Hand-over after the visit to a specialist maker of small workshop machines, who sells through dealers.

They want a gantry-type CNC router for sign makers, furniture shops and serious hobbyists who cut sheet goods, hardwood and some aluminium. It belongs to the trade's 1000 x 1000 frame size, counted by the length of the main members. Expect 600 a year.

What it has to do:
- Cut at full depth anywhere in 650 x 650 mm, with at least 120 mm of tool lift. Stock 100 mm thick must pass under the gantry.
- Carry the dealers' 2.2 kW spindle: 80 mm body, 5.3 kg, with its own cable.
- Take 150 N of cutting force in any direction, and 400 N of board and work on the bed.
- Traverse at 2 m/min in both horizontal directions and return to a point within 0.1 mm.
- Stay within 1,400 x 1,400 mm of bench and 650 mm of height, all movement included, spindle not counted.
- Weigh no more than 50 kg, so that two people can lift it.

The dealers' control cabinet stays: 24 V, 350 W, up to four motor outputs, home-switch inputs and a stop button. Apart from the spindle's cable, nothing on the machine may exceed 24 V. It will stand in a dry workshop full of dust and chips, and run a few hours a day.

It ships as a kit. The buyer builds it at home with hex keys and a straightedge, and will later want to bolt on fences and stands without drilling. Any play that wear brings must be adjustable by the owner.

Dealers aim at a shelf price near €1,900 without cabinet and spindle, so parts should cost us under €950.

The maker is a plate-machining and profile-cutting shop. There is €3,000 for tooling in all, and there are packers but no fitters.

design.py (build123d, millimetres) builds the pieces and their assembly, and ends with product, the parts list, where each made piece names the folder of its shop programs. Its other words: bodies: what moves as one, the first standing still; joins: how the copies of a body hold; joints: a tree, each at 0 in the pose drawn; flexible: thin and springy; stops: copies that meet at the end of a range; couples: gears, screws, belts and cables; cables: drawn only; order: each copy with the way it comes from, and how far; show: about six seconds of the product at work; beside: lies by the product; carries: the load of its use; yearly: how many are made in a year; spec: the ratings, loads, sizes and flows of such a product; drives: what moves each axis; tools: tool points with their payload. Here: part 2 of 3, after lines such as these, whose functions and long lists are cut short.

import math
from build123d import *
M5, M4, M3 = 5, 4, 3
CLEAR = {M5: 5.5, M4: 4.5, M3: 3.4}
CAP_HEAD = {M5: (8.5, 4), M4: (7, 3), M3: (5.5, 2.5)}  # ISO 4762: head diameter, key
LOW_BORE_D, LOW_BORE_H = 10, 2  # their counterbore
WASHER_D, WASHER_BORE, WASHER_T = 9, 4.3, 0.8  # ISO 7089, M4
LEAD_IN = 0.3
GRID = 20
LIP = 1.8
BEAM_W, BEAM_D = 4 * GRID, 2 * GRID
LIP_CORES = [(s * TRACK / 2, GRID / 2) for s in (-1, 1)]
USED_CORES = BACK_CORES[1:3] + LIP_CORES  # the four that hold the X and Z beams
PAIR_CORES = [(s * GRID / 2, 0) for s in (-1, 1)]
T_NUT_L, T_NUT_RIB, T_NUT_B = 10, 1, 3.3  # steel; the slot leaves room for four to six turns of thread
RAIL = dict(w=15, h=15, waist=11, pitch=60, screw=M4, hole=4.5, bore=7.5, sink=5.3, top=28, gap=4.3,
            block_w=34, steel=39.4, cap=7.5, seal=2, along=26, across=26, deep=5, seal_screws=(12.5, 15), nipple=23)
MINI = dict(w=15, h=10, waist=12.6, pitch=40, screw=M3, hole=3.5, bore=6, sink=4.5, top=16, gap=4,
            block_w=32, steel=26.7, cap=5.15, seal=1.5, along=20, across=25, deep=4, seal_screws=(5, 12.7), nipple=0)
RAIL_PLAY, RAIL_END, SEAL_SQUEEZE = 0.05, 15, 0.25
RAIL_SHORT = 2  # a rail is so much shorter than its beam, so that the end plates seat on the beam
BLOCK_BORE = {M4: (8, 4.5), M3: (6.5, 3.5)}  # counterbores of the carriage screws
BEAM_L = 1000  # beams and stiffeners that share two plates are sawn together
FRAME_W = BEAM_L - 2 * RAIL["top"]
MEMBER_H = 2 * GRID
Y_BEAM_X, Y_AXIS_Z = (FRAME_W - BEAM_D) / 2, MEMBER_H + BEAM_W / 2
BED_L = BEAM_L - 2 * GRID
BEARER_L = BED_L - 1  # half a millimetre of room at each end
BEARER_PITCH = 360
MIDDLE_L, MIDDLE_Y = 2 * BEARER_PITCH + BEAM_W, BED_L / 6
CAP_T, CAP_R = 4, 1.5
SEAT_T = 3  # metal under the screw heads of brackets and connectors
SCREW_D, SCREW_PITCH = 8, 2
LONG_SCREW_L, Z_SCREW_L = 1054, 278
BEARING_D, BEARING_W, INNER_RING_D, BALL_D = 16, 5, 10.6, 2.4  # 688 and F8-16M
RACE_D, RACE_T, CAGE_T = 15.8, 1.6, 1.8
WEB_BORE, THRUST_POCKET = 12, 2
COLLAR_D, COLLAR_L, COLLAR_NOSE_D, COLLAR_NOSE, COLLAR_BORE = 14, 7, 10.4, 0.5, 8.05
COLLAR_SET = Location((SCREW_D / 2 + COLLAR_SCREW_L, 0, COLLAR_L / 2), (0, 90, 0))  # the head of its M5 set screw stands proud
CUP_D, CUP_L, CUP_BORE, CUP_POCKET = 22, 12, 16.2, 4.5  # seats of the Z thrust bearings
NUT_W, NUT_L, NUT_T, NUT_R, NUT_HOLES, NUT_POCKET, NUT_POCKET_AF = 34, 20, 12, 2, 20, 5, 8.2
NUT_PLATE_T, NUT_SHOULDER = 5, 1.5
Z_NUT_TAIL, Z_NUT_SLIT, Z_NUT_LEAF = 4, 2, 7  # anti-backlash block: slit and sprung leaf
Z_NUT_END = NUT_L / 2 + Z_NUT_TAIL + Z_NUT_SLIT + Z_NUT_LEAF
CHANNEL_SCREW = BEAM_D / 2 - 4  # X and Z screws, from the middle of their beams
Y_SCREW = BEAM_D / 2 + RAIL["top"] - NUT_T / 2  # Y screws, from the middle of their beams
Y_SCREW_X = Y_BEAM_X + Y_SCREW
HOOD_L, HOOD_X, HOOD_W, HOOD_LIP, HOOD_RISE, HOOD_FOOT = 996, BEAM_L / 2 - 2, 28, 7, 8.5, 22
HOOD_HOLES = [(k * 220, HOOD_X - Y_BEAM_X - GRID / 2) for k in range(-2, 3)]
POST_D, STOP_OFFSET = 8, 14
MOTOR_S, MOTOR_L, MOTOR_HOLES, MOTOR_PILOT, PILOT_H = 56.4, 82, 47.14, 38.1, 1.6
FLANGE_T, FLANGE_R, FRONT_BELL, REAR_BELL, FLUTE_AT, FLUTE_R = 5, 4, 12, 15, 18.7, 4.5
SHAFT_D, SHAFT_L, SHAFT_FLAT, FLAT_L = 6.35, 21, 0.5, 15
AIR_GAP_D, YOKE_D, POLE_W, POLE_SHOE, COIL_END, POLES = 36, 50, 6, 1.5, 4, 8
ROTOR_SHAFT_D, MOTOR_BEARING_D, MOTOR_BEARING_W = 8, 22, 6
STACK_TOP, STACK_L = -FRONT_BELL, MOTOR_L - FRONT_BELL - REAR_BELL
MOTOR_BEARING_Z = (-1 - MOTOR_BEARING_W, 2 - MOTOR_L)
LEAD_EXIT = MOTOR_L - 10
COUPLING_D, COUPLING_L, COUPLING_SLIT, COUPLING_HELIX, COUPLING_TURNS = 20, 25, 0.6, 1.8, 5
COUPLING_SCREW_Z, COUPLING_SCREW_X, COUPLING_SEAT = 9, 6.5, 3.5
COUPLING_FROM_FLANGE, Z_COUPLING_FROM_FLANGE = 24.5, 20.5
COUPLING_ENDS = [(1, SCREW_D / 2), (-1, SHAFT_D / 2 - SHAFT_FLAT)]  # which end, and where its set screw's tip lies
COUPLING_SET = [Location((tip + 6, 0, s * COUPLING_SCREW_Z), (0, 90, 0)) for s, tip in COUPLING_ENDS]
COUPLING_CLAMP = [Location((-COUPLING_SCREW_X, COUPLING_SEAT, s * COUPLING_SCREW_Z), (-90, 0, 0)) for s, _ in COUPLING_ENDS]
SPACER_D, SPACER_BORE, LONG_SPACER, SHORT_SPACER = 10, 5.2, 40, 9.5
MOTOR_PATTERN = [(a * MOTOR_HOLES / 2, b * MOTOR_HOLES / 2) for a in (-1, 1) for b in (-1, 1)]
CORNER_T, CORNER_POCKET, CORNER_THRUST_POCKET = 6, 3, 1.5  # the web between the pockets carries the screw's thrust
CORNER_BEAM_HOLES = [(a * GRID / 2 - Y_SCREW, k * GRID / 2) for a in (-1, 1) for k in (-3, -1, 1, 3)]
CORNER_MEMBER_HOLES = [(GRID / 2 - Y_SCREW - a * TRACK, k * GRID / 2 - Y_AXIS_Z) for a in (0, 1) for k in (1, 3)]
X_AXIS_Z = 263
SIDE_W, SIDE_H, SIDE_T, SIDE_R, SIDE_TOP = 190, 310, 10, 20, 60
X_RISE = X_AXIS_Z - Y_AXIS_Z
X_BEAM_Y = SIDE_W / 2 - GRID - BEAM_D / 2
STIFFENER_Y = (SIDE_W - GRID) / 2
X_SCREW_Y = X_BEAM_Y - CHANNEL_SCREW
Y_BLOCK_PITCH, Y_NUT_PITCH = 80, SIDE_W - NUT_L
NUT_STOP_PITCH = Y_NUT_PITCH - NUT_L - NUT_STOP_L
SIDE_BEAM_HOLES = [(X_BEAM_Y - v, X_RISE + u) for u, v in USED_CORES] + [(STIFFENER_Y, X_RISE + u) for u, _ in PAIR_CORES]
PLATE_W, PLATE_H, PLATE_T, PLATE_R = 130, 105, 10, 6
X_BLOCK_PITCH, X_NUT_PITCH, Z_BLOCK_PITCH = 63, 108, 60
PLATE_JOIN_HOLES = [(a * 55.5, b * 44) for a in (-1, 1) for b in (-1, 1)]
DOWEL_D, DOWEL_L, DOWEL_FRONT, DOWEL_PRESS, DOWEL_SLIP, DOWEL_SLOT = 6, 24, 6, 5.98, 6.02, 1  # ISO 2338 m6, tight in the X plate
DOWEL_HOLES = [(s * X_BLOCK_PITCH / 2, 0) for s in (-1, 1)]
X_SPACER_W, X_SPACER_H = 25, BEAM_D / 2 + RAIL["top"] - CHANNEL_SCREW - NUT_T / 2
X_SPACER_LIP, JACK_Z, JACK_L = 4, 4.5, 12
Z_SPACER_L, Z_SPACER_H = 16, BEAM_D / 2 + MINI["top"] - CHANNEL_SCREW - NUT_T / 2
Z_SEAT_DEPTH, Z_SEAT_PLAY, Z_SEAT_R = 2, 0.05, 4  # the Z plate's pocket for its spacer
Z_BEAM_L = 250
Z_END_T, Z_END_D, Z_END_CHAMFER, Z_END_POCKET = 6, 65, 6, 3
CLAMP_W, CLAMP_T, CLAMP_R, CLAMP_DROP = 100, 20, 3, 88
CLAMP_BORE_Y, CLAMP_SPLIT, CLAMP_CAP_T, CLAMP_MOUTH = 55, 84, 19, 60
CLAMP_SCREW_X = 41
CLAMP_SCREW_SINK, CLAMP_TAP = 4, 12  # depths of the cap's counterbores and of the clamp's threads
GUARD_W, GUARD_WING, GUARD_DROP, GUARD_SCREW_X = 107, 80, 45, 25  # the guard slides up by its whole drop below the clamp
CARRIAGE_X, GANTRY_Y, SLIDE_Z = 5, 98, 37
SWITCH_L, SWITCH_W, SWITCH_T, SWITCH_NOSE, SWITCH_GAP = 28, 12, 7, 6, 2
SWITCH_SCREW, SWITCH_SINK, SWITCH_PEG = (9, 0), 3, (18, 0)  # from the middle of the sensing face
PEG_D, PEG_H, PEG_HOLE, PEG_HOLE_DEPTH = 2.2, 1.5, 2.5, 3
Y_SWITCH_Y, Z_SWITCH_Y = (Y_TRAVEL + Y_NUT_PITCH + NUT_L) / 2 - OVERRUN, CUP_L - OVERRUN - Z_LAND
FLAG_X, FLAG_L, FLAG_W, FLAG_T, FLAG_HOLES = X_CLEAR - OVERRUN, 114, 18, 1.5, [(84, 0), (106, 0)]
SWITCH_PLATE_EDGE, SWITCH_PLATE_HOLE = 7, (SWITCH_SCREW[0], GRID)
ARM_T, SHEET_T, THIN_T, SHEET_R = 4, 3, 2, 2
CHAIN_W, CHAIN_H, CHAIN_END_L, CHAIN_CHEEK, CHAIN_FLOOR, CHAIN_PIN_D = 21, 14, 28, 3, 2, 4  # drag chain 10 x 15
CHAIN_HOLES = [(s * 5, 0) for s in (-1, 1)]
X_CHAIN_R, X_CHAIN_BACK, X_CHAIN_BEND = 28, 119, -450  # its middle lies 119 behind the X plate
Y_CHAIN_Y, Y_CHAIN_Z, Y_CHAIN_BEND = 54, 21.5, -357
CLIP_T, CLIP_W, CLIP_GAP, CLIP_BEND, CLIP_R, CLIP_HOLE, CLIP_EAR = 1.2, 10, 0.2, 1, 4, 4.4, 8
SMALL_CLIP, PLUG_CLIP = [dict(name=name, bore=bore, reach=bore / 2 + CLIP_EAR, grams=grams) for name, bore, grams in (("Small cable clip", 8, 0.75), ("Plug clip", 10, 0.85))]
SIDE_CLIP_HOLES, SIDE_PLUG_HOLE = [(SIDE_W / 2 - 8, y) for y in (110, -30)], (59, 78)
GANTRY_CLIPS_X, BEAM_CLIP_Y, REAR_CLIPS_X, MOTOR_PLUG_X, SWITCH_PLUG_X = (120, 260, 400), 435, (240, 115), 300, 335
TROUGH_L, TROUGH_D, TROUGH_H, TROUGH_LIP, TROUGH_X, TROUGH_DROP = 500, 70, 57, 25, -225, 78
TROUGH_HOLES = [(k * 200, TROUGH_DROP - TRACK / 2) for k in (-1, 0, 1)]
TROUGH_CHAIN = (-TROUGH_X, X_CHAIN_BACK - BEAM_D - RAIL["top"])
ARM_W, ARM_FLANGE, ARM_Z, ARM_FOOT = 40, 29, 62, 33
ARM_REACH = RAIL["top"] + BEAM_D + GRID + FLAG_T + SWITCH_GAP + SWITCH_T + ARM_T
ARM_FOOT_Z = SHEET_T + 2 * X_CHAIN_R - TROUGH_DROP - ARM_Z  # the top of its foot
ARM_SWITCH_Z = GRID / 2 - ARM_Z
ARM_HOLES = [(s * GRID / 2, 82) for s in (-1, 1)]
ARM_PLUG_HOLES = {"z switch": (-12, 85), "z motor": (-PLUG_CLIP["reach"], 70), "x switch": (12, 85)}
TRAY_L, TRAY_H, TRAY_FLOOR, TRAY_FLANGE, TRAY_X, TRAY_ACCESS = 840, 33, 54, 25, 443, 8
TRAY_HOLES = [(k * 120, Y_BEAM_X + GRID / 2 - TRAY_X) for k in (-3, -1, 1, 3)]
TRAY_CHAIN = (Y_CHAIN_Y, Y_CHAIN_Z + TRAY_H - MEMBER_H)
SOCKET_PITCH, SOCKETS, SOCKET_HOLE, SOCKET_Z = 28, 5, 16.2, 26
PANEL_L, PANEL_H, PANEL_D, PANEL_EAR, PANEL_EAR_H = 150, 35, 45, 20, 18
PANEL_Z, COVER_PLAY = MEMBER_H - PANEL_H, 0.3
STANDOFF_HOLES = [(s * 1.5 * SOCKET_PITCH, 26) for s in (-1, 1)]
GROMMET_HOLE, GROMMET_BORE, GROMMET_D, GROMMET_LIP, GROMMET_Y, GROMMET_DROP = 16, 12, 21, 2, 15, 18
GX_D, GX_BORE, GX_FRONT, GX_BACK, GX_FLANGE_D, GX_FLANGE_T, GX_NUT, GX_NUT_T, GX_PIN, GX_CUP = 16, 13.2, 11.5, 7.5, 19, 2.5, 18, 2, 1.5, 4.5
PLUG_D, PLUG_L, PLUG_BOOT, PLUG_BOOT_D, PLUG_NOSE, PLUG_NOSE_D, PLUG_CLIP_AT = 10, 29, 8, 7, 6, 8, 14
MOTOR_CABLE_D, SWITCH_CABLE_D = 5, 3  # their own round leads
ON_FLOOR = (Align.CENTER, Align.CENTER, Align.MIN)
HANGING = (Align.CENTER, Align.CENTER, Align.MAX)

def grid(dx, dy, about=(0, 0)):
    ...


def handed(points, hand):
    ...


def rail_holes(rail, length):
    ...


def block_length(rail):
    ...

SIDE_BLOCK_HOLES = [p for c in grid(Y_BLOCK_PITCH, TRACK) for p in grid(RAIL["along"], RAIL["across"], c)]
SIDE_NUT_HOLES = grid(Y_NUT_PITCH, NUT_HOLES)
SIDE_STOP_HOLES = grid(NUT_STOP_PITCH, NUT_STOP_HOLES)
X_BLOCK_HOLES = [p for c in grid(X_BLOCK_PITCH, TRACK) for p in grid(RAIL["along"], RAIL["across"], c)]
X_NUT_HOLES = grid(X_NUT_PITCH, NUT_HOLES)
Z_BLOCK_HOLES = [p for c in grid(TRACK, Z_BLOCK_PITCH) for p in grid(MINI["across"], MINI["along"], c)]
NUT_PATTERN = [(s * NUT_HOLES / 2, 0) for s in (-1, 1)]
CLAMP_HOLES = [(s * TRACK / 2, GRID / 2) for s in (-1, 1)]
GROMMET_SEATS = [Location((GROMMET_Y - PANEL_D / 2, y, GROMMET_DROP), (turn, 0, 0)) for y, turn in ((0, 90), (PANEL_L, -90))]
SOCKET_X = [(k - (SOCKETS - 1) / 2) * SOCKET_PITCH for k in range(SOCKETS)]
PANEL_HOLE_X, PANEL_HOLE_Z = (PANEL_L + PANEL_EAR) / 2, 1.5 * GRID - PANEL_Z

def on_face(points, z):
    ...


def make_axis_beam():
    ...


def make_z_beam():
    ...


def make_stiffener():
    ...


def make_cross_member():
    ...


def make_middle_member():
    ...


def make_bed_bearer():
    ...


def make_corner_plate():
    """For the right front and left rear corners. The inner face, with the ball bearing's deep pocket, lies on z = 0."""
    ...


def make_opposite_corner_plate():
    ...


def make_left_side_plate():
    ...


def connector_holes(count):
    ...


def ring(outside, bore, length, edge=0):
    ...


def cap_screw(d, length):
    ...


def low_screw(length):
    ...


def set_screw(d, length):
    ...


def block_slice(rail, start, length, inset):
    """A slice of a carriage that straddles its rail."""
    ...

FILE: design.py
def block_fittings(rail, squeeze=0):
    """The screws that hold caps and seals to the steel block, and the grease nipple at its +x end."""
    end, (y, z) = block_length(rail) / 2, rail["seal_screws"]
    head = rail["seal"] * 0.7
    with BuildPart() as fittings:
        with Locations(*[Location((0, s * y, z), (0, 90, 0)) for s in (-1, 1)]):
            Cylinder(rail["screw"] / 4, 2 * end)
            with Locations(*[(0, 0, s * (end + head / 2 - squeeze)) for s in (-1, 1)]):
                Cylinder(rail["screw"] / 2, head)
        if rail["nipple"]:
            with Locations(Location((0, 0, rail["nipple"]), (0, 90, 0))):
                Cylinder(M4 / 2, end + 6, align=ON_FLOOR)
            with BuildSketch(Plane.YZ.offset(end)):
                with Locations((0, rail["nipple"])):
                    RegularPolygon(3, 6, major_radius=False)
            extrude(amount=2.5)
    return fittings.part


def block_body(rail):
    steel, fittings = block_slice(rail, -rail["steel"] / 2, rail["steel"], 0), block_fittings(rail, SEAL_SQUEEZE)
    with BuildPart() as body:
        add([steel, fittings])
        with Locations(*on_face(grid(rail["along"], rail["across"]), rail["top"])):
            Hole(rail["screw"] / 2, rail["deep"])
    return body.part


def block_ends(rail, start, length, inset):
    slices, fittings = [block_slice(rail, x, length, inset) for x in (start, -start - length)], block_fittings(rail)
    with BuildPart() as ends:
        add(slices)
        add(fittings, mode=Mode.SUBTRACT)
    return ends.part


def block_caps(rail):
    return block_ends(rail, rail["steel"] / 2, rail["cap"], 0.8)


def block_seals(rail):
    return block_ends(rail, rail["steel"] / 2 + rail["cap"], rail["seal"], 1.2)


def make_bearing_outer_ring():
    """With its shields."""
    blank = ring(BEARING_D, INNER_RING_D + 0.2, BEARING_W, LEAD_IN)
    with BuildPart() as outer:
        add(blank)
        with Locations((0, 0, BEARING_W / 2)):
            Torus((BEARING_D + SCREW_D) / 4, BALL_D / 2)
    return outer.part


def make_bearing_inner_ring():
    blank = ring(INNER_RING_D, SCREW_D, BEARING_W)
    with BuildPart() as inner:
        add(blank)
        with Locations((0, 0, BEARING_W / 2)):
            Torus((BEARING_D + SCREW_D) / 4, BALL_D / 2 + 0.02, mode=Mode.SUBTRACT)
    return inner.part


def lead_screw(length):
    with BuildPart() as screw:
        Cylinder(SCREW_D / 2, length, align=ON_FLOOR)
        chamfer(screw.edges().filter_by(GeomType.CIRCLE), 1)
    return screw.part


def nut_block(anti_backlash=False):
    """The seat lies on z = 0 and the lead screw runs along y; its back has two pockets for M5 nuts."""
    with BuildPart() as block:
        with BuildSketch():
            with Locations((0, -NUT_L / 2)):
                RectangleRounded(NUT_W, NUT_L + anti_backlash * (Z_NUT_TAIL + Z_NUT_SLIT + Z_NUT_LEAF), NUT_R, align=(Align.CENTER, Align.MIN))
            if anti_backlash:
                with Locations((NUT_W / 2, NUT_L / 2 + Z_NUT_TAIL + Z_NUT_SLIT / 2)):
                    SlotCenterToCenter(2 * (NUT_W - 6), Z_NUT_SLIT, mode=Mode.SUBTRACT)
        extrude(amount=NUT_T)
        with Locations(*NUT_PATTERN):
            Hole(CLEAR[M5] / 2)
        with BuildSketch(Plane.XY.offset(NUT_T)):
            with Locations(*NUT_PATTERN):
                RegularPolygon(NUT_POCKET_AF / 2, 6, major_radius=False, rotation=30)
        extrude(amount=-NUT_POCKET, mode=Mode.SUBTRACT)
        with Locations(Location((0, 0, NUT_T / 2), (90, 0, 0))):
            Hole(SCREW_D / 2)
        if anti_backlash:
            with Locations(Location((NUT_HOLES / 2, Z_NUT_END, NUT_T / 2), (-90, 0, 0))):
                Hole(M5 / 2, Z_NUT_LEAF)
    return block.part


# ======== Bought: motor and coupling. The flange's face lies on z = 0 and the shaft points to +z.
def motor_section():
    with BuildSketch() as section:
        Rectangle(MOTOR_S, MOTOR_S)
        with Locations(*grid(2 * FLUTE_AT + GRID, 2 * FLUTE_AT + GRID)):
            RectangleRounded(GRID, GRID, FLUTE_R, mode=Mode.SUBTRACT)
        fillet(section.vertices().filter_by(lambda v: max(abs(v.X), abs(v.Y)) > MOTOR_S / 2 - LEAD_IN), 1)
    return section.sketch


def make_motor_bells():
    section = motor_section()
    with BuildPart() as bells:
        with BuildSketch():
            RectangleRounded(MOTOR_S, MOTOR_S, FLANGE_R)
            with Locations(*MOTOR_PATTERN):
                Circle(SPACER_BORE / 2, mode=Mode.SUBTRACT)
        extrude(amount=-FLANGE_T)
        extrude(section, amount=-FRONT_BELL)
        extrude(Pos(0, 0, -MOTOR_L) * section, amount=REAR_BELL)
        Cylinder(MOTOR_PILOT / 2, PILOT_H, align=ON_FLOOR)
        Cylinder(MOTOR_PILOT / 2 - 2.5, PILOT_H, align=ON_FLOOR, mode=Mode.SUBTRACT)
        with Locations((0, 0, STACK_TOP - STACK_L / 2)):
            Cylinder(YOKE_D / 2, STACK_L + 2 * COIL_END + 2, mode=Mode.SUBTRACT)
        with Locations((0, 0, MOTOR_BEARING_Z[1])):
            Cylinder(MOTOR_BEARING_D / 2, MOTOR_BEARING_Z[0] + MOTOR_BEARING_W - MOTOR_BEARING_Z[1], align=ON_FLOOR, mode=Mode.SUBTRACT)
        Hole(ROTOR_SHAFT_D / 2 + 1)
        with Locations(*[Rot(0, 0, a) * Location((MOTOR_S / 2 - 3, FLUTE_AT - 3.5, -MOTOR_L), (180, 0, 0)) for a in (0, 90, 180, 270)]):
            CounterBoreHole(0.8, 2.3, 0.8, 2)  # sunk heads of the tie screws
        with Locations(Location((0, MOTOR_S / 2, -LEAD_EXIT), (-90, 0, 0))):
            Hole(MOTOR_CABLE_D / 2 + 0.5, (MOTOR_S - YOKE_D) / 2 + 1)
    return bells.part


def make_motor_stator():
    section = motor_section()
    with BuildPart() as stator:
        with BuildSketch(Plane.XY.offset(STACK_TOP)):
            add(section)
            Circle(YOKE_D / 2, mode=Mode.SUBTRACT)
            Circle(AIR_GAP_D / 2 + POLE_SHOE)
            with PolarLocations(AIR_GAP_D / 2, POLES):
                Rectangle((YOKE_D - AIR_GAP_D) / 2 + 1, POLE_W, align=(Align.MIN, Align.CENTER))
            with PolarLocations(AIR_GAP_D / 2, POLES, start_angle=180 / POLES):
                Rectangle(3 * POLE_SHOE, POLE_W / 3, mode=Mode.SUBTRACT)
            Circle(AIR_GAP_D / 2, mode=Mode.SUBTRACT)
        extrude(amount=-STACK_L)
    return stator.part


def make_motor_coils():
    with BuildPart() as coils:
        for k in range(POLES):
            with BuildSketch(Plane.YZ.rotated((0, 0, 360 * k / POLES)).offset(AIR_GAP_D / 2 + POLE_SHOE)):
                with Locations((0, STACK_TOP - STACK_L / 2)):
                    RectangleRounded(POLE_W + 2 * COIL_END, STACK_L + 2 * COIL_END, COIL_END)
                    Rectangle(POLE_W, STACK_L, mode=Mode.SUBTRACT)
            extrude(amount=COIL_END)
    return coils.part


def make_motor_bearings():
    with BuildPart() as bearings:
        with Locations(*[(0, 0, z) for z in MOTOR_BEARING_Z]):
            Cylinder(MOTOR_BEARING_D / 2, MOTOR_BEARING_W, align=ON_FLOOR)
        Hole(ROTOR_SHAFT_D / 2 + 0.02)
    return bearings.part


def make_motor_rotor():
    with BuildPart() as rotor:
        with Locations((0, 0, STACK_TOP - STACK_L / 2)):
            Cylinder(AIR_GAP_D / 2 - 2, STACK_L)
            with Locations(*[(0, 0, k * STACK_L / 8) for k in (-3, -1, 1, 3)]):
                Cylinder(AIR_GAP_D / 2 - 0.15, STACK_L / 4 - 1.5)
        Cylinder(ROTOR_SHAFT_D / 2, MOTOR_L - 1, align=HANGING)
        Cylinder(SHAFT_D / 2, SHAFT_L, align=ON_FLOOR)
        chamfer(rotor.edges().sort_by(Axis.Z)[-1], LEAD_IN)
        with Locations((SHAFT_D / 2, 0, SHAFT_L)):
            Box(2 * SHAFT_FLAT, SHAFT_D, FLAT_L, align=HANGING, mode=Mode.SUBTRACT)
    return rotor.part


def make_coupling():
    """Its middle lies on z = 0; the lead screw enters from +z."""
    coils = COUPLING_HELIX * COUPLING_TURNS
    with BuildPart() as turn:
        with BuildLine() as path:
            Helix(COUPLING_HELIX, COUPLING_HELIX, COUPLING_D / 4)
        with BuildSketch(Plane.XZ):
            with Locations((SHAFT_D / 3, 0)):
                Rectangle(COUPLING_D / 2, COUPLING_SLIT, align=(Align.MIN, Align.CENTER))
        sweep(path=path.line, is_frenet=True)
    with BuildPart() as coupling:
        Cylinder(COUPLING_D / 2, COUPLING_L)
        chamfer(coupling.edges().filter_by(GeomType.CIRCLE), LEAD_IN)
        Hole(SHAFT_D / 2)
        with Locations((0, 0, -coils / 2 - 1)):
            Cylinder(SCREW_D / 2, COUPLING_L, align=ON_FLOOR, mode=Mode.SUBTRACT)
        for k in range(COUPLING_TURNS):
            add(Pos(0, 0, k * COUPLING_HELIX - coils / 2) * Rot(0, 0, 90) * turn.part, mode=Mode.SUBTRACT)
        with Locations(*[(-COUPLING_D / 2, 0, s * COUPLING_L / 2) for s, _ in COUPLING_ENDS]):
            Box(COUPLING_D, COUPLING_SLIT, COUPLING_L - coils - 3, mode=Mode.SUBTRACT)
        with Locations(*[Location((COUPLING_D / 2, 0, s * COUPLING_SCREW_Z), (0, 90, 0)) for s, _ in COUPLING_ENDS]):
            Hole(M4 / 2, COUPLING_D / 2)
        with Locations(*COUPLING_CLAMP):
            Cylinder(CAP_HEAD[M3][0] / 2 + 0.15, COUPLING_D, align=ON_FLOOR, mode=Mode.SUBTRACT)
            Hole(M3 / 2, COUPLING_D)
            Hole(CLEAR[M3] / 2, COUPLING_SEAT)
    return coupling.part


# ======== Bought: home switch, chain ends, sockets, plugs and cable clips
def make_home_switch():
    """Its back lies on z = 0, the origin under the middle of the sensing face; the lead leaves toward +x."""
    with BuildPart() as switch:
        with BuildSketch():
            with Locations((-SWITCH_NOSE, 0)):
                RectangleRounded(SWITCH_L, SWITCH_W, 1, align=(Align.MIN, Align.CENTER))
        extrude(amount=SWITCH_T)
        with Locations(SWITCH_PEG):
            Cylinder(PEG_D / 2, PEG_H, align=HANGING)
        with Locations((*SWITCH_SCREW, SWITCH_T)):
            CounterBoreHole(CLEAR[M3] / 2, CAP_HEAD[M3][0] / 2 + LEAD_IN, SWITCH_SINK)
    return switch.part


def make_chain_end():
    """Its floor lies on z = 0, and the links leave toward -x."""
    with BuildPart() as end:
        with BuildSketch(Plane.XZ):
            RectangleRounded(CHAIN_END_L, CHAIN_H, CHAIN_FLOOR, align=(Align.CENTER, Align.MIN))
            with Locations(((CHAIN_H - CHAIN_END_L) / 2, CHAIN_H / 2)):
                Circle(CHAIN_PIN_D / 2, mode=Mode.SUBTRACT)
        extrude(amount=CHAIN_W / 2, both=True)
        with Locations((0, 0, CHAIN_FLOOR)):
            Box(CHAIN_END_L, CHAIN_W - 2 * CHAIN_CHEEK, CHAIN_H, align=ON_FLOOR, mode=Mode.SUBTRACT)
        with Locations(*CHAIN_HOLES):
            Hole(CLEAR[M3] / 2)
    return end.part


def make_grommet():
    """The sheet's outer face lies on z = 0."""
    with BuildPart() as grommet:
        with Locations((0, 0, GROMMET_LIP / 2), (0, 0, -THIN_T - GROMMET_LIP / 2)):
            Cylinder(GROMMET_D / 2, GROMMET_LIP)
        fillet(grommet.edges().filter_by(GeomType.CIRCLE), 0.4 * GROMMET_LIP)
        Cylinder(GROMMET_HOLE / 2, THIN_T, align=HANGING)
        Hole(GROMMET_BORE / 2)
    return grommet.part


def gx_socket(pins):
    """GX16 panel socket: the flange bears on z = 0 and the plug, keyed at +y, comes from +z."""
    with BuildPart() as socket:
        Cylinder(GX_D / 2, GX_FRONT, align=ON_FLOOR)
        Cylinder(GX_D / 2, GX_BACK, align=HANGING)
        Cylinder(GX_FLANGE_D / 2, GX_FLANGE_T, align=HANGING)
        with Locations((0, 0, 1)):
            Cylinder(GX_BORE / 2, GX_FRONT, align=ON_FLOOR, mode=Mode.SUBTRACT)
            with Locations((0, GX_BORE / 2)):
                Box(2.2, 1.2, GX_FRONT, align=ON_FLOOR, mode=Mode.SUBTRACT)
        with Locations((0, 0, -GX_BACK - GX_CUP)):
            with PolarLocations(GX_D / 4, pins, start_angle=90 + 180 / pins):
                Cylinder(GX_PIN / 2, GX_CUP + GX_BACK + GX_FRONT - 2, align=ON_FLOOR)
    return socket.part


def make_socket_nut():
    with BuildPart() as nut:
        with BuildSketch():
            RegularPolygon(GX_NUT / 2, 6, major_radius=False)
            Circle(GX_D / 2, mode=Mode.SUBTRACT)
        extrude(amount=GX_NUT_T)
    return nut.part


def plug_half(way_out, nose):
    """One half of an M8 cable connector, its boot toward way_out along z; the halves meet on z = 0, and nose is the plug's threaded end."""
    with BuildPart() as half:
        with BuildSketch(Plane.XZ):
            Polygon(*[(d / 2, way_out * z) for d, z in ((0, -nose), (PLUG_NOSE_D, -nose), (PLUG_NOSE_D, 0), (PLUG_D, 0), (PLUG_D, PLUG_L - PLUG_BOOT),
                                                        (PLUG_BOOT_D, PLUG_L), (0, PLUG_L))][::way_out], align=None)
        revolve(axis=Axis.Z)
    return half.part


def cable_clip(clip):
    """A P-clip: its lower leg lies on z = 0, the cables run along y over x = 0, and the screw is at +x."""
    loop, bend, end = (clip["bore"] + CLIP_T) / 2, CLIP_BEND + CLIP_T / 2, clip["reach"] + CLIP_W / 2
    centre, upper = loop + CLIP_T / 2, 1.5 * CLIP_T + CLIP_GAP
    fall = math.degrees(math.asin((centre - upper - bend) / (loop + bend)))
    knee = (loop + bend) * math.cos(math.radians(fall))
    with BuildPart() as band:
        with BuildLine(Plane.XZ) as path:
            Line((end, CLIP_T / 2), (0, CLIP_T / 2))
            CenterArc((0, centre), loop, -90, -270 - fall)
            CenterArc((knee, upper + bend), bend, 180 - fall, 90 + fall)
            Line((knee, upper), (end, upper))
        with BuildSketch(Plane((end, 0, CLIP_T / 2), (0, 1, 0), (-1, 0, 0))):
            Rectangle(CLIP_W, CLIP_T)
        sweep(path=path.line)
        with Locations((clip["reach"], 0)):
            Cylinder(CLIP_HOLE / 2, CLIP_W, mode=Mode.SUBTRACT)
        fillet(band.edges().filter_by(Axis.Z).group_by(Axis.X)[-1], CLIP_R)
    return band.part


# ======== Where each copy goes, in the order of assembly
LOCKED = ", thread lock"  # on set and jack screws, and on screws that clamp through plastic or thin sheet
PATCHED = ", locking patch"  # on screws that the owner sets again; liquid thread lock would also crack the polycarbonate
LOW_SCREWS = {"Bracket screw": 8, "Plate screw": 10, "End screw": 20, "Clamp screw": 25, "Z motor screw": 50, "Motor screw": 60,
              "Y nut screw" + LOCKED: 25, "X nut screw" + LOCKED: 55, "Z nut screw" + LOCKED: 40}
CAP_SCREWS = {"Rail screw": (M4, 14), "Carriage screw": (M4, 10), "Mini screw": (M3, 10), "Joining screw": (M5, 20), "Switch screw" + LOCKED: (M3, 10),
              "Clip screw" + LOCKED: (M4, 8), "Fitting screw" + LOCKED: (M4, 10), "Sheet screw" + LOCKED: (M4, 6), "Chain screw" + LOCKED: (M3, 8),
              "Guard screw" + PATCHED: (M4, 10)}
SET_SCREWS = {"Coupling set screw" + LOCKED: (M4, 6), "Backlash screw" + PATCHED: (M5, 12), "Jack screw" + LOCKED: (M5, JACK_L)}
T_NUTS = {"T-nut": M5, "Small T-nut": M4, "Mini T-nut": M3}

PLACES, BODIES, JOINS, ORDER = {}, {"frame": []}, [], []
X, Y, Z = Vector(1, 0, 0), Vector(0, 1, 0), Vector(0, 0, 1)
FLIP, ROLL = Rot(0, 180, 0), Rot(180, 0, 0)


def frame(origin, x, z):
    return Plane(origin, x, z).location


def way(place, direction=Z):
    """A direction of a placed piece, in the product's axes."""
    return (place * Pos(direction)).position - place.position


def rounded(vector):
    return [round(v, 3) + 0.0 for v in vector]


def place(piece, body, places):
    first = len(PLACES.setdefault(piece, []))
    PLACES[piece] += places
    names = [f"{piece}-{first + k + 1}" for k in range(len(places))]
    BODIES.setdefault(body, []).extend(names)
    return names


def put(steps, names, source, travel):
    steps.append({"put": names, "from": rounded(source), "travel": travel} if steps else {"put": names})
    return names


def fit(steps, piece, body, places, source=None, travel=70):
    """Copies go in along source, or each along its own z."""
    ways = {}
    for name, at in zip(names := place(piece, body, places), places):
        ways.setdefault(tuple(rounded(way(at) if source is None else source)), []).append(name)
    for direction, alike in ways.items():
        put(steps, alike, direction, travel)
    return names


def bring(steps, name, group, source, travel):
    steps.append({"group": name, "steps": group})
    put(steps, ["@" + name], source, travel)


def slide_nuts(steps, body, beam, length, nuts):
    """nuts: the mouths (z out of the slot) for each kind of T-nut. They slide in together from the beam's end."""
    along = way(beam)
    put(steps, [name for piece, mouths in nuts.items() for name in place(piece, body, [frame((m * Pos(0, 0, -LIP)).position, along, way(m)) for m in mouths])],
        along, length + T_NUT_L)


def over(places, height):
    return [at * Pos(0, 0, height) for at in places]


def holes(plate, points, z):
    return [plate * Pos(x, y, z) for x, y in points]


def centred(beam, length):
    return beam * Pos(0, 0, -length / 2)


# Frames of the beams: z along the beam toward its motor, y out of the channel.
Y_BEAMS = {s: frame((s * Y_BEAM_X, 0, Y_AXIS_Z), s * Z, Y) for s in (-1, 1)}
X_BEAM = frame((0, GANTRY_Y + X_BEAM_Y, X_AXIS_Z), Z, X)
X_PLATE_Y = GANTRY_Y + X_BEAM_Y - BEAM_D / 2 - RAIL["top"]
Z_PLATE_Y = X_PLATE_Y - 2 * PLATE_T
Z_BEAM = Pos(CARRIAGE_X, Z_PLATE_Y - MINI["top"] - BEAM_D / 2, X_AXIS_Z + SLIDE_Z)
STIFFENER = frame((0, GANTRY_Y + STIFFENER_Y, X_AXIS_Z), Z, X)
SIDE_PLATES = {s: frame((s * BEAM_L / 2, GANTRY_Y, Y_AXIS_Z), s * Y, s * X) for s in (-1, 1)}
X_PLATE = frame((CARRIAGE_X, X_PLATE_Y, X_AXIS_Z), X, -Y)
Z_PLATE = frame((CARRIAGE_X, Z_PLATE_Y, X_AXIS_Z), -X, Y)
CLAMP = Z_BEAM * frame((0, -BEAM_D / 2, -CLAMP_DROP - CLAMP_T / 2), -X, Z)
SIDE = {-1: "left", 1: "right"}
SCREW_AXES = {"left y": Y_BEAMS[-1] * Pos(0, Y_SCREW), "right y": Y_BEAMS[1] * Pos(0, Y_SCREW),
              "x": X_BEAM * Pos(0, CHANNEL_SCREW), "z": Z_BEAM * Pos(0, CHANNEL_SCREW)}
DRIVE = {axis: {} for axis in SCREW_AXES}  # the copies that make up each drive
SWITCHES, STOPS = {}, {}

ARM = Pos(CARRIAGE_X, X_PLATE_Y, X_AXIS_Z + ARM_Z)
TROUGH = Pos(TROUGH_X, GANTRY_Y + X_BEAM_Y + BEAM_D / 2, X_AXIS_Z - TROUGH_DROP)
TRAY = frame((TRAY_X, 0, MEMBER_H - TRAY_H), Y, X)
PANEL = Pos(0, BEAM_L / 2, PANEL_Z)
COVER = frame((-PANEL_L / 2, (BEAM_L + PANEL_D) / 2, MEMBER_H), Y, -Z)
KNOB = Pos(-180, 550)
X_CHAIN = [ARM * Pos(0, X_CHAIN_BACK, ARM_FOOT_Z), TROUGH * Pos(*TROUGH_CHAIN, SHEET_T)]  # seats of the moving and the fixed end
Y_CHAIN = [SIDE_PLATES[1] * Pos(Y_CHAIN_Y, Y_CHAIN_Z - Y_AXIS_Z) * ROLL, TRAY * Pos(*TRAY_CHAIN, THIN_T)]


def rear_slot(x, z):
    return frame((x, BEAM_L / 2, z), -X, Y)


# Seats of the cable clips: x along the cables, y toward the clip's eye.
GANTRY_CLIPS = [frame((x, GANTRY_Y + STIFFENER_Y, X_AXIS_Z - GRID), -X, -Z) for x in GANTRY_CLIPS_X]
SIDE_CLIPS = [SIDE_PLATES[1] * frame((x, y, SIDE_T), -Y, Z) for x, y in SIDE_CLIP_HOLES]
BEAM_CLIP = frame((Y_BEAM_X - GRID / 2, BEAM_CLIP_Y, MEMBER_H), Y, -Z)
REAR_CLIPS = {s: [rear_slot(s * x, GRID / 2) for x in REAR_CLIPS_X] for s in (-1, 1)}
PLUGS = {**{f"{SIDE[s]} y {kind}": ("frame", rear_slot(s * x, z), s * X)  # body, seat, way to the motor or switch
            for s in (-1, 1) for kind, x, z in (("motor", MOTOR_PLUG_X, 1.5 * GRID), ("switch", SWITCH_PLUG_X, GRID / 2))},
         "x motor": ("gantry", SIDE_PLATES[1] * frame((*SIDE_PLUG_HOLE, SIDE_T), -Y, Z), Z),
         **{name: ("carriage", ARM * frame((*at, ARM_T), Y if name == "z switch" else -Y, Z), -Y) for name, at in ARM_PLUG_HOLES.items()}}


def eye(clip, seat):
    return (seat * Pos(0, clip["reach"], CLIP_T + clip["bore"] / 2)).position


def rail_seats(beam):
    return [beam * frame((x, BEAM_D / 2, 0), Z, Y) for x, _ in LIP_CORES]


def fit_rails(steps, axis, beam, length, rail, names, body):
    """Each rail slides on from the beam's end, its T-nuts hanging loose on its screws.
    The first is tightened along a straightedge, the second as the finished carriage is run along it."""
    rail_name, nut_name, screw_name = names
    for k, seat in enumerate(rail_seats(beam)):
        bench, mouths = [], [seat * Pos(x, 0) for x in rail_holes(rail, length - RAIL_SHORT)]
        fit(bench, rail_name, body, [seat])
        fit(bench, screw_name, body, over(mouths, rail["h"] - rail["sink"]))
        fit(bench, nut_name, body, over(mouths, -LIP), -way(seat), 10)
        bring(steps, f"{axis} rail {k + 1}", bench, way(beam), length)


def fit_carriages(steps, piece, body, beam, middle, pitch, travel, ends=(-1, 1)):
    """The carriages go onto their rails one by one, before any plate joins them; their nipples point outward."""
    for seat in rail_seats(beam):
        for d in ends:
            at = [seat * Pos(middle + d * pitch / 2, 0) * Rot(0, 0, 90 - 90 * d)]
            put(steps, [place(piece + part, body, at)[0] for part in ("", " caps", " seals")], way(beam), travel)


def fit_screws(steps, body, seats):
    """M4 cap screws, each with a washer under its head."""
    fit(steps, "Washer", body, seats, travel=20)
    fit(steps, "Clip screw" + LOCKED, body, over(seats, WASHER_T), travel=20)


def fit_switch(steps, axis, body, seat):
    fit(steps, "Home switch", body, [seat], travel=20)
    fit(steps, "Switch screw" + LOCKED, body, holes(seat, [SWITCH_SCREW], SWITCH_T - SWITCH_SINK), travel=20)
    SWITCHES[axis] = seat


def fit_chain_end(steps, body, seat, sheet=(), thick=0):
    """sheet: what it is bolted to, if that isn't tapped; nuts are pressed into its far face before packing."""
    if sheet:
        JOINS.extend([nut, *sheet, "press"] for nut in fit(steps, "Chain nut", body, holes(seat * FLIP, CHAIN_HOLES, thick), travel=10))
    fit(steps, "Chain end", body, [seat], travel=30)
    fit(steps, "Chain screw" + LOCKED, body, holes(seat, CHAIN_HOLES, CHAIN_FLOOR), travel=30)


def lay_clips(steps, clip, body, seats):
    return fit(steps, clip["name"], body, [seat * Pos(0, clip["reach"]) * Rot(0, 0, -90) for seat in seats], travel=20)


def screw_clips(steps, body, seats):
    fit_screws(steps, body, over(seats, 2 * CLIP_T + CLIP_GAP))


def fit_clips(steps, clip, body, seats):
    lay_clips(steps, clip, body, seats)
    screw_clips(steps, body, seats)


def plug_joint(name):
    _, seat, outward = PLUGS[name]
    return frame(eye(PLUG_CLIP, seat) + outward * PLUG_CLIP_AT, way(seat), outward)


def fit_plug(name):
    """The motor's or switch's own lead ends in the plug; a clip holds the socket."""
    steps, (body, seat, outward), at = [], PLUGS[name], plug_joint(name)
    plug, socket = ("Motor plug", "Lead socket") if name.endswith("motor") else ("Switch plug", "Switch lead socket")
    clip, socket = lay_clips(steps, PLUG_CLIP, body, [seat]), place(socket, body, [at])
    put(steps, socket + place(plug, body, [at]), outward, PLUG_L)
    JOINS.append(socket + clip + ["clamp"])
    bring(ORDER, f"{name} plug", steps, way(seat), 20)
    screw_clips(ORDER, body, [seat])


def fit_bearing(steps, axis, body, at):
    """A 688 whose far face lies on at, slipped into its pocket from at's +z."""
    put(steps, place("Bearing outer ring", body, [at]) + place("Bearing inner ring", f"{axis} screw", [at]), way(at), 20)


def fit_thrust_bearing(steps, axis, body, at):
    put(steps, place("Thrust seat race", body, [at]) + place("Thrust cage", f"{axis} screw", over([at], RACE_T))
        + place("Thrust shaft race", f"{axis} screw", over([at], RACE_T + CAGE_T)), way(at), 40)


def fit_nut(steps, piece, body, at, pockets_down=False):
    name = fit(steps, piece, body, [at * Pos(0, 0, NUT_T) * FLIP if pockets_down else at], way(at))[0]
    fit(steps, "Nut plate", body, over([at], NUT_T))
    return name


def lock(steps, axis, collars):
    """The collars' set screws point to the open side of the beam."""
    fit(steps, "Collar set screw" + LOCKED, f"{axis} screw", [collar * COLLAR_SET for collar in collars], travel=8)


def screw_ends(axis, distance):
    """Frames on a lead screw at both ends, z outward and x toward the open side of the beam."""
    return [SCREW_AXES[axis] * frame((0, 0, s * distance), Y, s * Z) for s in (-1, 1)]


def fit_long_screw(axis, body, plate_t, pocket, thrust_pocket):
    """Inner collars, screw, thrust bearings and outer collars. One outer collar is locked, the knob draws the screw taut
    against the other, and that is locked in turn: the screw hangs in tension between the plates. The inner collars come last."""
    spin, along = f"{axis} screw", SCREW_AXES[axis]
    inner = screw_ends(axis, BEAM_L / 2 + pocket - BEARING_W - COLLAR_NOSE - COLLAR_L)
    fit(ORDER, "Lock collar", spin, inner, way(along, Y), 40)
    DRIVE[axis]["screw"] = fit(ORDER, "Lead screw", spin, [centred(along, LONG_SCREW_L) * Pos(0, 0, plate_t - CORNER_T)], travel=LONG_SCREW_L)[0]
    seats = screw_ends(axis, BEAM_L / 2 + plate_t - thrust_pocket)
    for at in seats:
        fit_thrust_bearing(ORDER, axis, body, at)
    fit(ORDER, "Lock collar", spin, over(seats, BEARING_W), travel=40)
    lock(ORDER, axis, over(seats, BEARING_W) + inner)

def fit_motor(steps, axis, body, face, turn, spacers, screw, coupling_at):
    """face: the outside of the motor's plate; turn sets the side on which the lead leaves."""
    spin, out = f"{axis} screw", way(face)
    stand = sum(length for _, length in spacers)
    motor = face * Rot(0, 0, turn) * Pos(0, 0, stand) * FLIP
    shaft = face * Rot(0, 0, -90) * Pos(0, 0, stand) * FLIP
    coupling = shaft * Pos(0, 0, coupling_at)
    hub = fit(steps, "Coupling", spin, [coupling], out, 30)[0]
    height = 0
    for piece, length in spacers:
        fit(steps, piece, body, holes(face, MOTOR_PATTERN, height))
        height += length
    fixed = [place(f"Motor {part}", body, [motor])[0] for part in ("bells", "stator", "coils", "bearings")]
    rotor = place("Motor rotor", spin, [shaft])
    put(steps, fixed + rotor, out, 40)
    fit(steps, screw, body, holes(face, MOTOR_PATTERN, stand + FLANGE_T), travel=100)
    fit(steps, "Mini screw", spin, [coupling * at for at in COUPLING_CLAMP], travel=12)
    fit(steps, "Coupling set screw" + LOCKED, spin, [coupling * at for at in COUPLING_SET], travel=10)
    DRIVE[axis].update(stator=fixed[1], rotor=rotor[0], motor=motor, coupling=hub)


def leg_mouths(at, count=1):
    """The screw holes in a connector's two legs, z into the connector."""
    return ([at * frame((GRID / 2, 0, z), X, Y) for z in connector_holes(count)],
            [at * frame((0, GRID / 2, z), Y, X) for z in connector_holes(count)])


def corner(origin, first, second):
    """A connector whose legs run from origin along first and second."""
    return frame(origin, first, first.cross(second))


def build_bed():
    bearers = [k * BEARER_PITCH for k in (-1, 0, 1)]
    ends = {(s, x): [corner((x + u, s * BED_L / 2, GRID), -s * Y, -Z) for u, _ in LIP_CORES] for s in (-1, 1) for x in bearers}
    middles = {(s, x): [corner((x + d * GRID / 2, s * MIDDLE_Y + d * GRID, GRID), d * Y, -Z) for d in (-1, 1)] for s in (-1, 1) for x in bearers}

    def fit_brackets(steps, corners, source):
        fit(steps, "Bed bracket", "frame", [at * frame((0, 0, 0), X - Y, X + Y) for at in corners], source, 30)
        fit(steps, "Bracket screw", "frame", over([leg_mouths(at)[1][0] for at in corners], SEAT_T), travel=10)

    def cross_member(s):
        steps, beam = [], frame((0, s * (BEAM_L - GRID) / 2, MEMBER_H / 2), Z, X)
        corners = [at for x in bearers for at in ends[s, x]]
        outside = [frame((d * (Y_SCREW_X + x), s * BEAM_L / 2, Y_AXIS_Z + z), X, s * Y) for d in (-1, 1) for x, z in CORNER_MEMBER_HOLES]
        outside += [frame((d * PANEL_HOLE_X, BEAM_L / 2, PANEL_Z + PANEL_HOLE_Z), X, Y) for d in (-1, 1) if s > 0]
        fit(steps, "Cross member", "frame", [centred(beam, FRAME_W)])
        clips = REAR_CLIPS[-1] + REAR_CLIPS[1] + [seat for body, seat, _ in PLUGS.values() if body == "frame"] if s > 0 else []
        slide_nuts(steps, "frame", beam, FRAME_W, {"T-nut": [leg_mouths(at)[1][0] for at in corners] + outside, "Small T-nut": clips})
        caps = [beam * Pos(0, 0, FRAME_W / 2), beam * FLIP * Pos(0, 0, FRAME_W / 2)]
        fit(steps, "End cap", "frame", caps)
        fit(steps, "End screw", "frame", [p for at in caps for p in holes(at, PAIR_CORES, CAP_T)])
        fit_brackets(steps, corners, -s * Y)
        bring(ORDER, ("front", "rear")[s > 0] + " cross member", steps, -Z, 60)

    def screw_up(corners):
        fit(ORDER, "Bracket screw", "frame", over([leg_mouths(at)[0][0] for at in corners], SEAT_T), travel=10)

    for k, x in enumerate(bearers):
        steps, beam = [], frame((x, 0, 1.5 * GRID), X, Y)
        fit(steps, "Bed bearer", "frame", [centred(beam, BEARER_L)])
        slide_nuts(steps, "frame", beam, BEARER_L, {"T-nut": [leg_mouths(at)[0][0] for s in (-1, 1) for at in ends[s, x] + middles[s, x]]})
        if k == 0:
            cross_member(-1)
        bring(ORDER, f"bearer {k + 1}", steps, Z, 60)
        screw_up(ends[-1, x])
    cross_member(1)
    screw_up([at for x in bearers for at in ends[1, x]])
    for s in (-1, 1):
        steps, beam = [], frame((0, s * MIDDLE_Y, GRID / 2), Y, X)
        corners = [at for x in bearers for at in middles[s, x]]
        fit(steps, "Middle member", "frame", [centred(beam, MIDDLE_L)])
        slide_nuts(steps, "frame", beam, MIDDLE_L, {"T-nut": [leg_mouths(at)[1][0] for at in corners]})
        fit_brackets(steps, corners, Z)
        bring(ORDER, ("front", "rear")[s > 0] + " middle member", steps, -Z, 60)
        screw_up(corners)


def build_y_axis(s):
    steps, beam, axis = [], Y_BEAMS[s], f"{SIDE[s]} y"
    fit(steps, "Axis beam", "frame", [centred(beam, BEAM_L)])
    fit(steps, "Stiffener", "frame", [centred(beam, BEAM_L) * Pos(0, GRID / 2)], s * X)
    fit_rails(steps, axis, beam, BEAM_L, RAIL, ("Rail", "Small T-nut", "Rail screw"), "frame")
    fit_carriages(steps, "Carriage", "gantry", beam, GANTRY_Y, Y_BLOCK_PITCH, BEAM_L)
    switch = frame((s * FRAME_W / 2, Y_SWITCH_Y, Y_AXIS_Z - GRID / 2), Y, s * X)  # over the stiffener's lower slot
    upper_slot = holes(switch, [(SWITCH_PLATE_HOLE[0], s * GRID)], 0)
    tray_mouths = [TRAY * frame((x, TRAY_H, z), X, -Y) for x, z in TRAY_HOLES]
    hood = frame((s * HOOD_X, 0, MEMBER_H + BEAM_W + HOOD_RISE), s * Y, Z)
    hood_mouths = holes(hood, HOOD_HOLES, -HOOD_RISE)
    slide_nuts(steps, "frame", beam, BEAM_L, {"Mini T-nut": holes(switch, [SWITCH_SCREW], 0),
                                              "Small T-nut": upper_slot + hood_mouths + (tray_mouths + [BEAM_CLIP] if s > 0 else [])})
    fit(steps, "Switch plate", "frame", [switch if s > 0 else switch * Pos(0, 0, THIN_T) * ROLL], s * X)
    fit(steps, "Sheet screw" + LOCKED, "frame", over(upper_slot, THIN_T), travel=20)
    fit_switch(steps, axis, "frame", switch * Pos(0, 0, THIN_T))
    fit(steps, "Screw cover", "frame", [hood], travel=40)
    fit(steps, "Sheet screw" + LOCKED, "frame", over(hood_mouths, THIN_T), travel=40)
    if s > 0:
        bench = []
        tray = fit(bench, "Chain tray", "frame", [TRAY])
        fit_chain_end(bench, "frame", Y_CHAIN[1], tray, THIN_T)
        bring(steps, "chain tray", bench, -Z, 40)
        fit(steps, "Sheet screw" + LOCKED, "frame", over(tray_mouths, THIN_T), travel=50)
        fit_clips(steps, SMALL_CLIP, "frame", [BEAM_CLIP])
    bring(ORDER, f"{axis} beam", steps, Z, 130)
    for d in (-1, 1):
        steps = []
        plate = frame((s * Y_SCREW_X, d * (BEAM_L + CORNER_T) / 2, Y_AXIS_Z), s * X, -s * Y) * Pos(0, 0, -CORNER_T / 2)
        fit(steps, "Opposite corner plate" if s == d else "Corner plate", "frame", [plate])
        fit_bearing(steps, axis, "frame", frame((s * Y_SCREW_X, d * (BEAM_L / 2 + CORNER_POCKET), Y_AXIS_Z), X, -d * Y))
        STOPS[axis, d] = fit(steps, "Y stop post", "frame", [frame((s * Y_SCREW_X, d * BEAM_L / 2, Y_AXIS_Z - STOP_OFFSET), X, -d * Y)])[0]
        bring(ORDER, f"{SIDE[s]} {('front', 'rear')[d > 0]} corner", steps, d * Y, 40)
        for piece, points in (("End screw", CORNER_BEAM_HOLES), ("Plate screw", CORNER_MEMBER_HOLES)):
            fit(ORDER, piece, "frame", [frame((s * (Y_SCREW_X + x), d * (BEAM_L / 2 + CORNER_T), Y_AXIS_Z + z), X, d * Y) for x, z in points])


def fit_side_plate(s):
    """On the bench its two nut blocks are wound onto a lead screw, slid apart until the play is gone, tightened, and backed by their stops."""
    steps, plate = [], SIDE_PLATES[s]
    fit(steps, f"{SIDE[s].title()} side plate", "gantry", [plate])
    fit_bearing(steps, "x", "gantry", plate * Pos(s * X_SCREW_Y, X_RISE, BEARING_W) * FLIP)
    STOPS["x", s] = fit(steps, "X stop post", "gantry", [plate * Pos(s * X_SCREW_Y, X_RISE + STOP_OFFSET) * FLIP])[0]
    DRIVE[f"{SIDE[s]} y"]["nuts"] = [fit_nut(steps, "Nut block", "gantry", plate * frame((s * d * Y_NUT_PITCH / 2, 0, 0), Y, -Z)) for d in (-1, 1)]
    fit(steps, "Y nut screw" + LOCKED, "gantry", holes(plate, SIDE_NUT_HOLES, SIDE_T - LOW_BORE_H))
    fit(steps, "Nut stop", "gantry", [plate * Pos(d * NUT_STOP_PITCH / 2, 0) * FLIP for d in (-1, 1)], travel=20)
    fit_screws(steps, "gantry", holes(plate * FLIP, SIDE_STOP_HOLES, NUT_SHOULDER))
    if s > 0:
        fit_chain_end(steps, "gantry", Y_CHAIN[0])
    bring(ORDER, f"{SIDE[s]} gantry side", steps, s * X, 60)
    fit(ORDER, "Carriage screw", "gantry", holes(plate, SIDE_BLOCK_HOLES, SIDE_T - BLOCK_BORE[M4][1]))


X_SPACERS = [X_PLATE * Pos(d * X_NUT_PITCH / 2, 0) * (ROLL if d > 0 else FLIP) for d in (-1, 1)]  # x outward


def build_gantry():
    """The X beam and its stiffener go against the left side plate, and the right one closes the gantry."""
    doubles = [corner((s * BEAM_L / 2, GANTRY_Y + X_BEAM_Y, X_AXIS_Z + d * BEAM_W / 2), -s * X, d * Z) for s in (-1, 1) for d in (-1, 1)]
    singles = [corner((s * BEAM_L / 2, GANTRY_Y + STIFFENER_Y, X_AXIS_Z + d * GRID), -s * X, d * Z) for s in (-1, 1) for d in (-1, 1)]
    fit_side_plate(-1)
    steps, trough_mouths = [], [TROUGH * frame((x, 0, z), X, Y) for x, z in TROUGH_HOLES]
    fit(steps, "Axis beam", "gantry", [centred(X_BEAM, BEAM_L)])
    slide_nuts(steps, "gantry", X_BEAM, BEAM_L, {"T-nut": [m for at in doubles for m in leg_mouths(at, 2)[0]] + trough_mouths})
    fit_rails(steps, "x", X_BEAM, BEAM_L, RAIL, ("Rail", "Small T-nut", "Rail screw"), "gantry")
    fit_carriages(steps, "Carriage", "carriage", X_BEAM, CARRIAGE_X, X_BLOCK_PITCH, BEAM_L)
    bench = []
    plate = fit(bench, "X plate", "carriage", [X_PLATE])
    JOINS.extend([dowel, *plate, "press"] for dowel in fit(bench, "Dowel", "carriage", holes(X_PLATE, DOWEL_HOLES, PLATE_T + DOWEL_FRONT - DOWEL_L), travel=30))
    fit(bench, "X nut spacer", "carriage", X_SPACERS)
    DRIVE["x"]["nuts"] = [fit_nut(bench, "Nut block", "carriage", at * frame((0, 0, X_SPACER_H), Y, Z)) for at in X_SPACERS]
    fit(bench, "X nut screw" + LOCKED, "carriage", holes(X_PLATE, X_NUT_HOLES, PLATE_T))
    bring(steps, "x saddle", bench, X, BEAM_L)
    fit(steps, "Carriage screw", "carriage", holes(X_PLATE, X_BLOCK_HOLES, PLATE_T - BLOCK_BORE[M4][1]))
    bring(ORDER, "x beam", steps, X, 60)
    steps = []
    fit(steps, "Stiffener", "gantry", [centred(STIFFENER, BEAM_L)])
    flags = [frame((s * FLAG_X, GANTRY_Y + SIDE_W / 2, X_AXIS_Z + GRID / 2), s * X, Y) for s in (-1, 1)]
    flag_mouths = [m for at in flags for m in holes(at, FLAG_HOLES, 0)]
    slide_nuts(steps, "gantry", STIFFENER, BEAM_L, {"T-nut": [leg_mouths(at)[0][0] for at in singles], "Small T-nut": flag_mouths + GANTRY_CLIPS})
    fit(steps, "Switch flag", "gantry", flags)
    fit(steps, "Sheet screw" + LOCKED, "gantry", over(flag_mouths, FLAG_T), travel=20)
    fit_clips(steps, SMALL_CLIP, "gantry", GANTRY_CLIPS)
    bring(ORDER, "x stiffener", steps, X + Y, 60)
    fit(ORDER, "End screw", "gantry", holes(SIDE_PLATES[-1], handed(SIDE_BEAM_HOLES, -1), SIDE_T))
    fit_side_plate(1)
    fit(ORDER, "End screw", "gantry", holes(SIDE_PLATES[1], SIDE_BEAM_HOLES, SIDE_T))
    for piece, corners, count in (("Double connector", doubles, 2), ("Corner connector", singles, 1)):
        fit(ORDER, piece, "gantry", corners, Y)
        fit(ORDER, "Bracket screw", "gantry", over([m for at in corners for m in leg_mouths(at, count)[0]], SEAT_T), travel=25)
        fit(ORDER, "Plate screw", "gantry", over([m for at in corners for m in leg_mouths(at, count)[1]], SEAT_T), travel=25)
    steps = []
    trough = fit(steps, "Cable trough", "gantry", [TROUGH])
    fit_chain_end(steps, "gantry", X_CHAIN[1], trough, SHEET_T)
    bring(ORDER, "cable trough", steps, Y, 90)
    fit(ORDER, "Bracket screw", "gantry", over(trough_mouths, SHEET_T))
    steps = []
    fit(steps, "Cable arm", "carriage", [ARM])
    fit_switch(steps, "x", "carriage", ARM * frame((0, ARM_REACH - ARM_T, ARM_SWITCH_Z), Z, -Y))
    fit_chain_end(steps, "carriage", X_CHAIN[0])
    bring(ORDER, "cable arm", steps, Y, 150)
    fit(ORDER, "Plate screw", "carriage", [at * FLIP for at in holes(X_PLATE, ARM_HOLES, -ARM_T)])


def build_drives():
    """The X nut screws stay slack until the lead screw is in and the jack screws have taken the play out."""
    spacers = [("Long spacer", LONG_SPACER), ("Short spacer", SHORT_SPACER)]
    corner_seat = (CORNER_T, CORNER_POCKET, CORNER_THRUST_POCKET)
    for axis, body, seat, turn in (("left y", "frame", corner_seat, -90), ("right y", "frame", corner_seat, 90), ("x", "gantry", (SIDE_T, BEARING_W, THRUST_POCKET), 90)):
        fit_long_screw(axis, body, *seat)
        fit_motor(ORDER, axis, body, SCREW_AXES[axis] * Pos(0, 0, BEAM_L / 2 + seat[0]), turn, spacers, "Motor screw", COUPLING_FROM_FLANGE)
    jack = frame((JACK_L + (DOWEL_D + X_BLOCK_PITCH - X_NUT_PITCH) / 2, 0, JACK_Z), Y, X)
    fit(ORDER, "Jack screw" + LOCKED, "carriage", [at * jack for at in X_SPACERS], travel=40)
    steps = []
    JOINS.append(fit(steps, "Tension knob", "frame", [KNOB]) + fit(steps, "Knob nut", "frame", [KNOB], -Z, 20) + ["press"])
    bring(ORDER, "tension knob", steps, Z, 30)


def build_z_axis():
    steps, axis = [], SCREW_AXES["z"]
    corners = [corner((CLAMP * Pos(x, 0, (1 + d) * CLAMP_T / 2)).position, d * Z, -Y) for x, _ in CLAMP_HOLES for d in (-1, 1)]
    fit(steps, "Z beam", "z slide", [centred(Z_BEAM, Z_BEAM_L)])
    slide_nuts(steps, "z slide", Z_BEAM, Z_BEAM_L, {"T-nut": [leg_mouths(at)[0][0] for at in corners]})
    fit_rails(steps, "z", Z_BEAM, Z_BEAM_L, MINI, ("Mini rail", "Mini T-nut", "Mini screw"), "z slide")
    bench, nut = [], Z_PLATE * FLIP * Pos(0, 0, Z_SPACER_H)
    fit(bench, "Z plate", "carriage", [Z_PLATE])
    fit_switch(bench, "z", "carriage", Z_PLATE * frame((0, Z_SWITCH_Y, 0), Y, -Z))
    fit(bench, "Z nut spacer", "carriage", over([Z_PLATE * FLIP], -Z_SEAT_DEPTH))
    DRIVE["z"]["nuts"] = [fit_nut(bench, "Anti-backlash nut", "carriage", nut, pockets_down=True)]
    fit(bench, "Z nut screw" + LOCKED, "carriage", holes(Z_PLATE, NUT_PATTERN, PLATE_T - LOW_BORE_H))
    leaf = nut * frame((-NUT_HOLES / 2, Z_NUT_END, NUT_T / 2), X, Y)
    fit(bench, "Backlash screw" + PATCHED, "carriage", over([leaf], SET_SCREWS["Backlash screw" + PATCHED][1] - Z_NUT_LEAF - Z_NUT_SLIT))
    fit_carriages(steps, "Mini carriage", "carriage", Z_BEAM, -SLIDE_Z, Z_BLOCK_PITCH, Z_BEAM_L, ends=[-1])
    bring(steps, "z saddle", bench, Z, Z_BEAM_L)
    fit_carriages(steps, "Mini carriage", "carriage", Z_BEAM, -SLIDE_Z, Z_BLOCK_PITCH, Z_BEAM_L, ends=[1])
    fit(steps, "Mini screw", "carriage", holes(Z_PLATE, Z_BLOCK_HOLES, PLATE_T - BLOCK_BORE[M3][1]))
    DRIVE["z"]["screw"] = fit(steps, "Z lead screw", "z screw", [axis * Pos(0, 0, -Z_BEAM_L / 2 - Z_END_T)], travel=Z_SCREW_L)[0]
    cups = [at * ROLL for at in screw_ends("z", Z_BEAM_L / 2)]
    collars = over(cups, CUP_L - CUP_POCKET + BEARING_W)
    for d, end, turn, cup, collar in ((-1, "top", Location(), cups[1], collars[1]), (1, "bottom", FLIP, cups[0], collars[0])):
        bench, plate = [], Z_BEAM * turn * Pos(0, 0, Z_BEAM_L / 2)
        fit(steps, "Lock collar", "z screw", [collar], way(plate))
        STOPS["z", d] = fit(bench, "Z end plate", "z slide", [plate])[0]
        fit_bearing(bench, "z", "z slide", plate * Pos(0, CHANNEL_SCREW, Z_END_POCKET) * FLIP)
        fit(bench, "Thrust cup", "z slide", [cup], travel=20)
        fit_thrust_bearing(bench, "z", "z slide", cup * Pos(0, 0, CUP_L - CUP_POCKET))
        bring(steps, f"z {end} end", bench, way(plate), 50)
        fit(steps, "End screw", "z slide", holes(plate, USED_CORES, Z_END_T - LOW_BORE_H))
    lock(steps, "z", collars)
    fit_motor(steps, "z", "z slide", axis * Pos(0, 0, Z_BEAM_L / 2 + Z_END_T), 0, [("Long spacer", LONG_SPACER)], "Z motor screw", Z_COUPLING_FROM_FLANGE)
    bring(ORDER, "z unit", steps, -Y, 60)
    fit(ORDER, "Joining screw", "carriage", [at * FLIP for at in holes(Z_PLATE, PLATE_JOIN_HOLES, 0)])
    steps, cap = [], CLAMP * Pos(0, CLAMP_SPLIT)
    fit(steps, "Spindle clamp", "z slide", [CLAMP])
    fit(steps, "Corner connector", "z slide", corners, Y)
    fit(steps, "Plate screw", "z slide", over([leg_mouths(at)[1][0] for at in corners], SEAT_T), travel=25)
    bring(ORDER, "spindle mount", steps, -Y, 60)
    fit(ORDER, "Bracket screw", "z slide", over([leg_mouths(at)[0][0] for at in corners], SEAT_T), travel=25)
    fit(ORDER, "Clamp cap", "z slide", [cap], -Y)
    fit(ORDER, "Clamp screw", "z slide", [cap * frame((s * CLAMP_SCREW_X, CLAMP_CAP_T - CLAMP_SCREW_SINK, CLAMP_T / 2), X, Y) for s in (-1, 1)])
    fit(ORDER, "Cutter guard", "z slide", [cap * frame((GUARD_W / 2, CLAMP_CAP_T + SHEET_T, (CLAMP_T - GUARD_DROP) / 2), Z, -Y)], -Y)
    guard_seats = [cap * frame((s * GUARD_SCREW_X, CLAMP_CAP_T + SHEET_T, CLAMP_T / 2), X, Y) for s in (-1, 1)]
    fit(ORDER, "Washer", "z slide", guard_seats, travel=20)
    fit(ORDER, "Guard screw" + PATCHED, "z slide", over(guard_seats, WASHER_T), travel=20)


SOCKET_SEATS = [frame((x, BEAM_L / 2 + PANEL_D - SHEET_T, SOCKET_Z), -X, Y) for x in SOCKET_X]


def build_wiring():
    """The socket box comes with its eight leads soldered and sleeved; on the machine they are only laid, clipped and plugged."""
    steps, bench = [], []
    fit(steps, "Socket bracket", "frame", [PANEL])
    fit(steps, "Motor socket", "frame", SOCKET_SEATS[:1] + SOCKET_SEATS[2:], -Y, 14)
    fit(steps, "Switch socket", "frame", SOCKET_SEATS[1:2], -Y, 14)
    fit(steps, "Socket nut", "frame", over(SOCKET_SEATS, SHEET_T))
    fit(steps, "Standoff", "frame", holes(PANEL, STANDOFF_HOLES, SHEET_T), travel=40)
    fit(steps, "Fitting screw" + LOCKED, "frame", holes(PANEL * FLIP, STANDOFF_HOLES, 0), travel=20)
    fit(bench, "Socket cover", "frame", [COVER])
    fit(bench, "Grommet", "frame", [COVER * at for at in GROMMET_SEATS], travel=10)
    bring(steps, "socket cover", bench, Z, 40)
    fit(steps, "Fitting screw" + LOCKED, "frame", holes(PANEL, STANDOFF_HOLES, PANEL_H), travel=20)
    bring(ORDER, "socket box", steps, Y, 60)
    fit(ORDER, "Bracket screw", "frame", [PANEL * frame((d * PANEL_HOLE_X, SHEET_T, PANEL_HOLE_Z), X, Y) for d in (-1, 1)])
    fit_clips(ORDER, SMALL_CLIP, "frame", REAR_CLIPS[-1])
    fit_clips(ORDER, PLUG_CLIP, "frame", REAR_CLIPS[1])
    fit_clips(ORDER, SMALL_CLIP, "gantry", SIDE_CLIPS)
    for name in PLUGS:
        fit_plug(name)


build_bed()
build_y_axis(-1)
build_y_axis(1)
build_gantry()
build_drives()
build_z_axis()
build_wiring()


def copies(piece, shape):
    return [at * shape for at in PLACES[piece]]


def screws(piece):
    if piece in LOW_SCREWS:
        return copies(piece, low_screw(LOW_SCREWS[piece]))
    return copies(piece, cap_screw(*CAP_SCREWS[piece]) if piece in CAP_SCREWS else set_screw(*SET_SCREWS[piece]))


if __name__ == "__main__":
    assembly = Compound(children=[
        *copies("Axis beam", make_axis_beam()),  # Axis beam
        *copies("Z beam", make_z_beam()),  # Z beam
        *copies("Stiffener", make_stiffener()),  # Stiffener
        *copies("Cross member", make_cross_member()),  # Cross member
        *copies("Middle member", make_middle_member()),  # Middle member
        *copies("Bed bearer", make_bed_bearer()),  # Bed bearer
        *copies("Corner plate", make_corner_plate()),  # Corner plate
        *copies("Opposite corner plate", make_opposite_corner_plate()),  # Opposite corner plate
        *copies("Left side plate", make_left_side_plate()),  # Left side plate
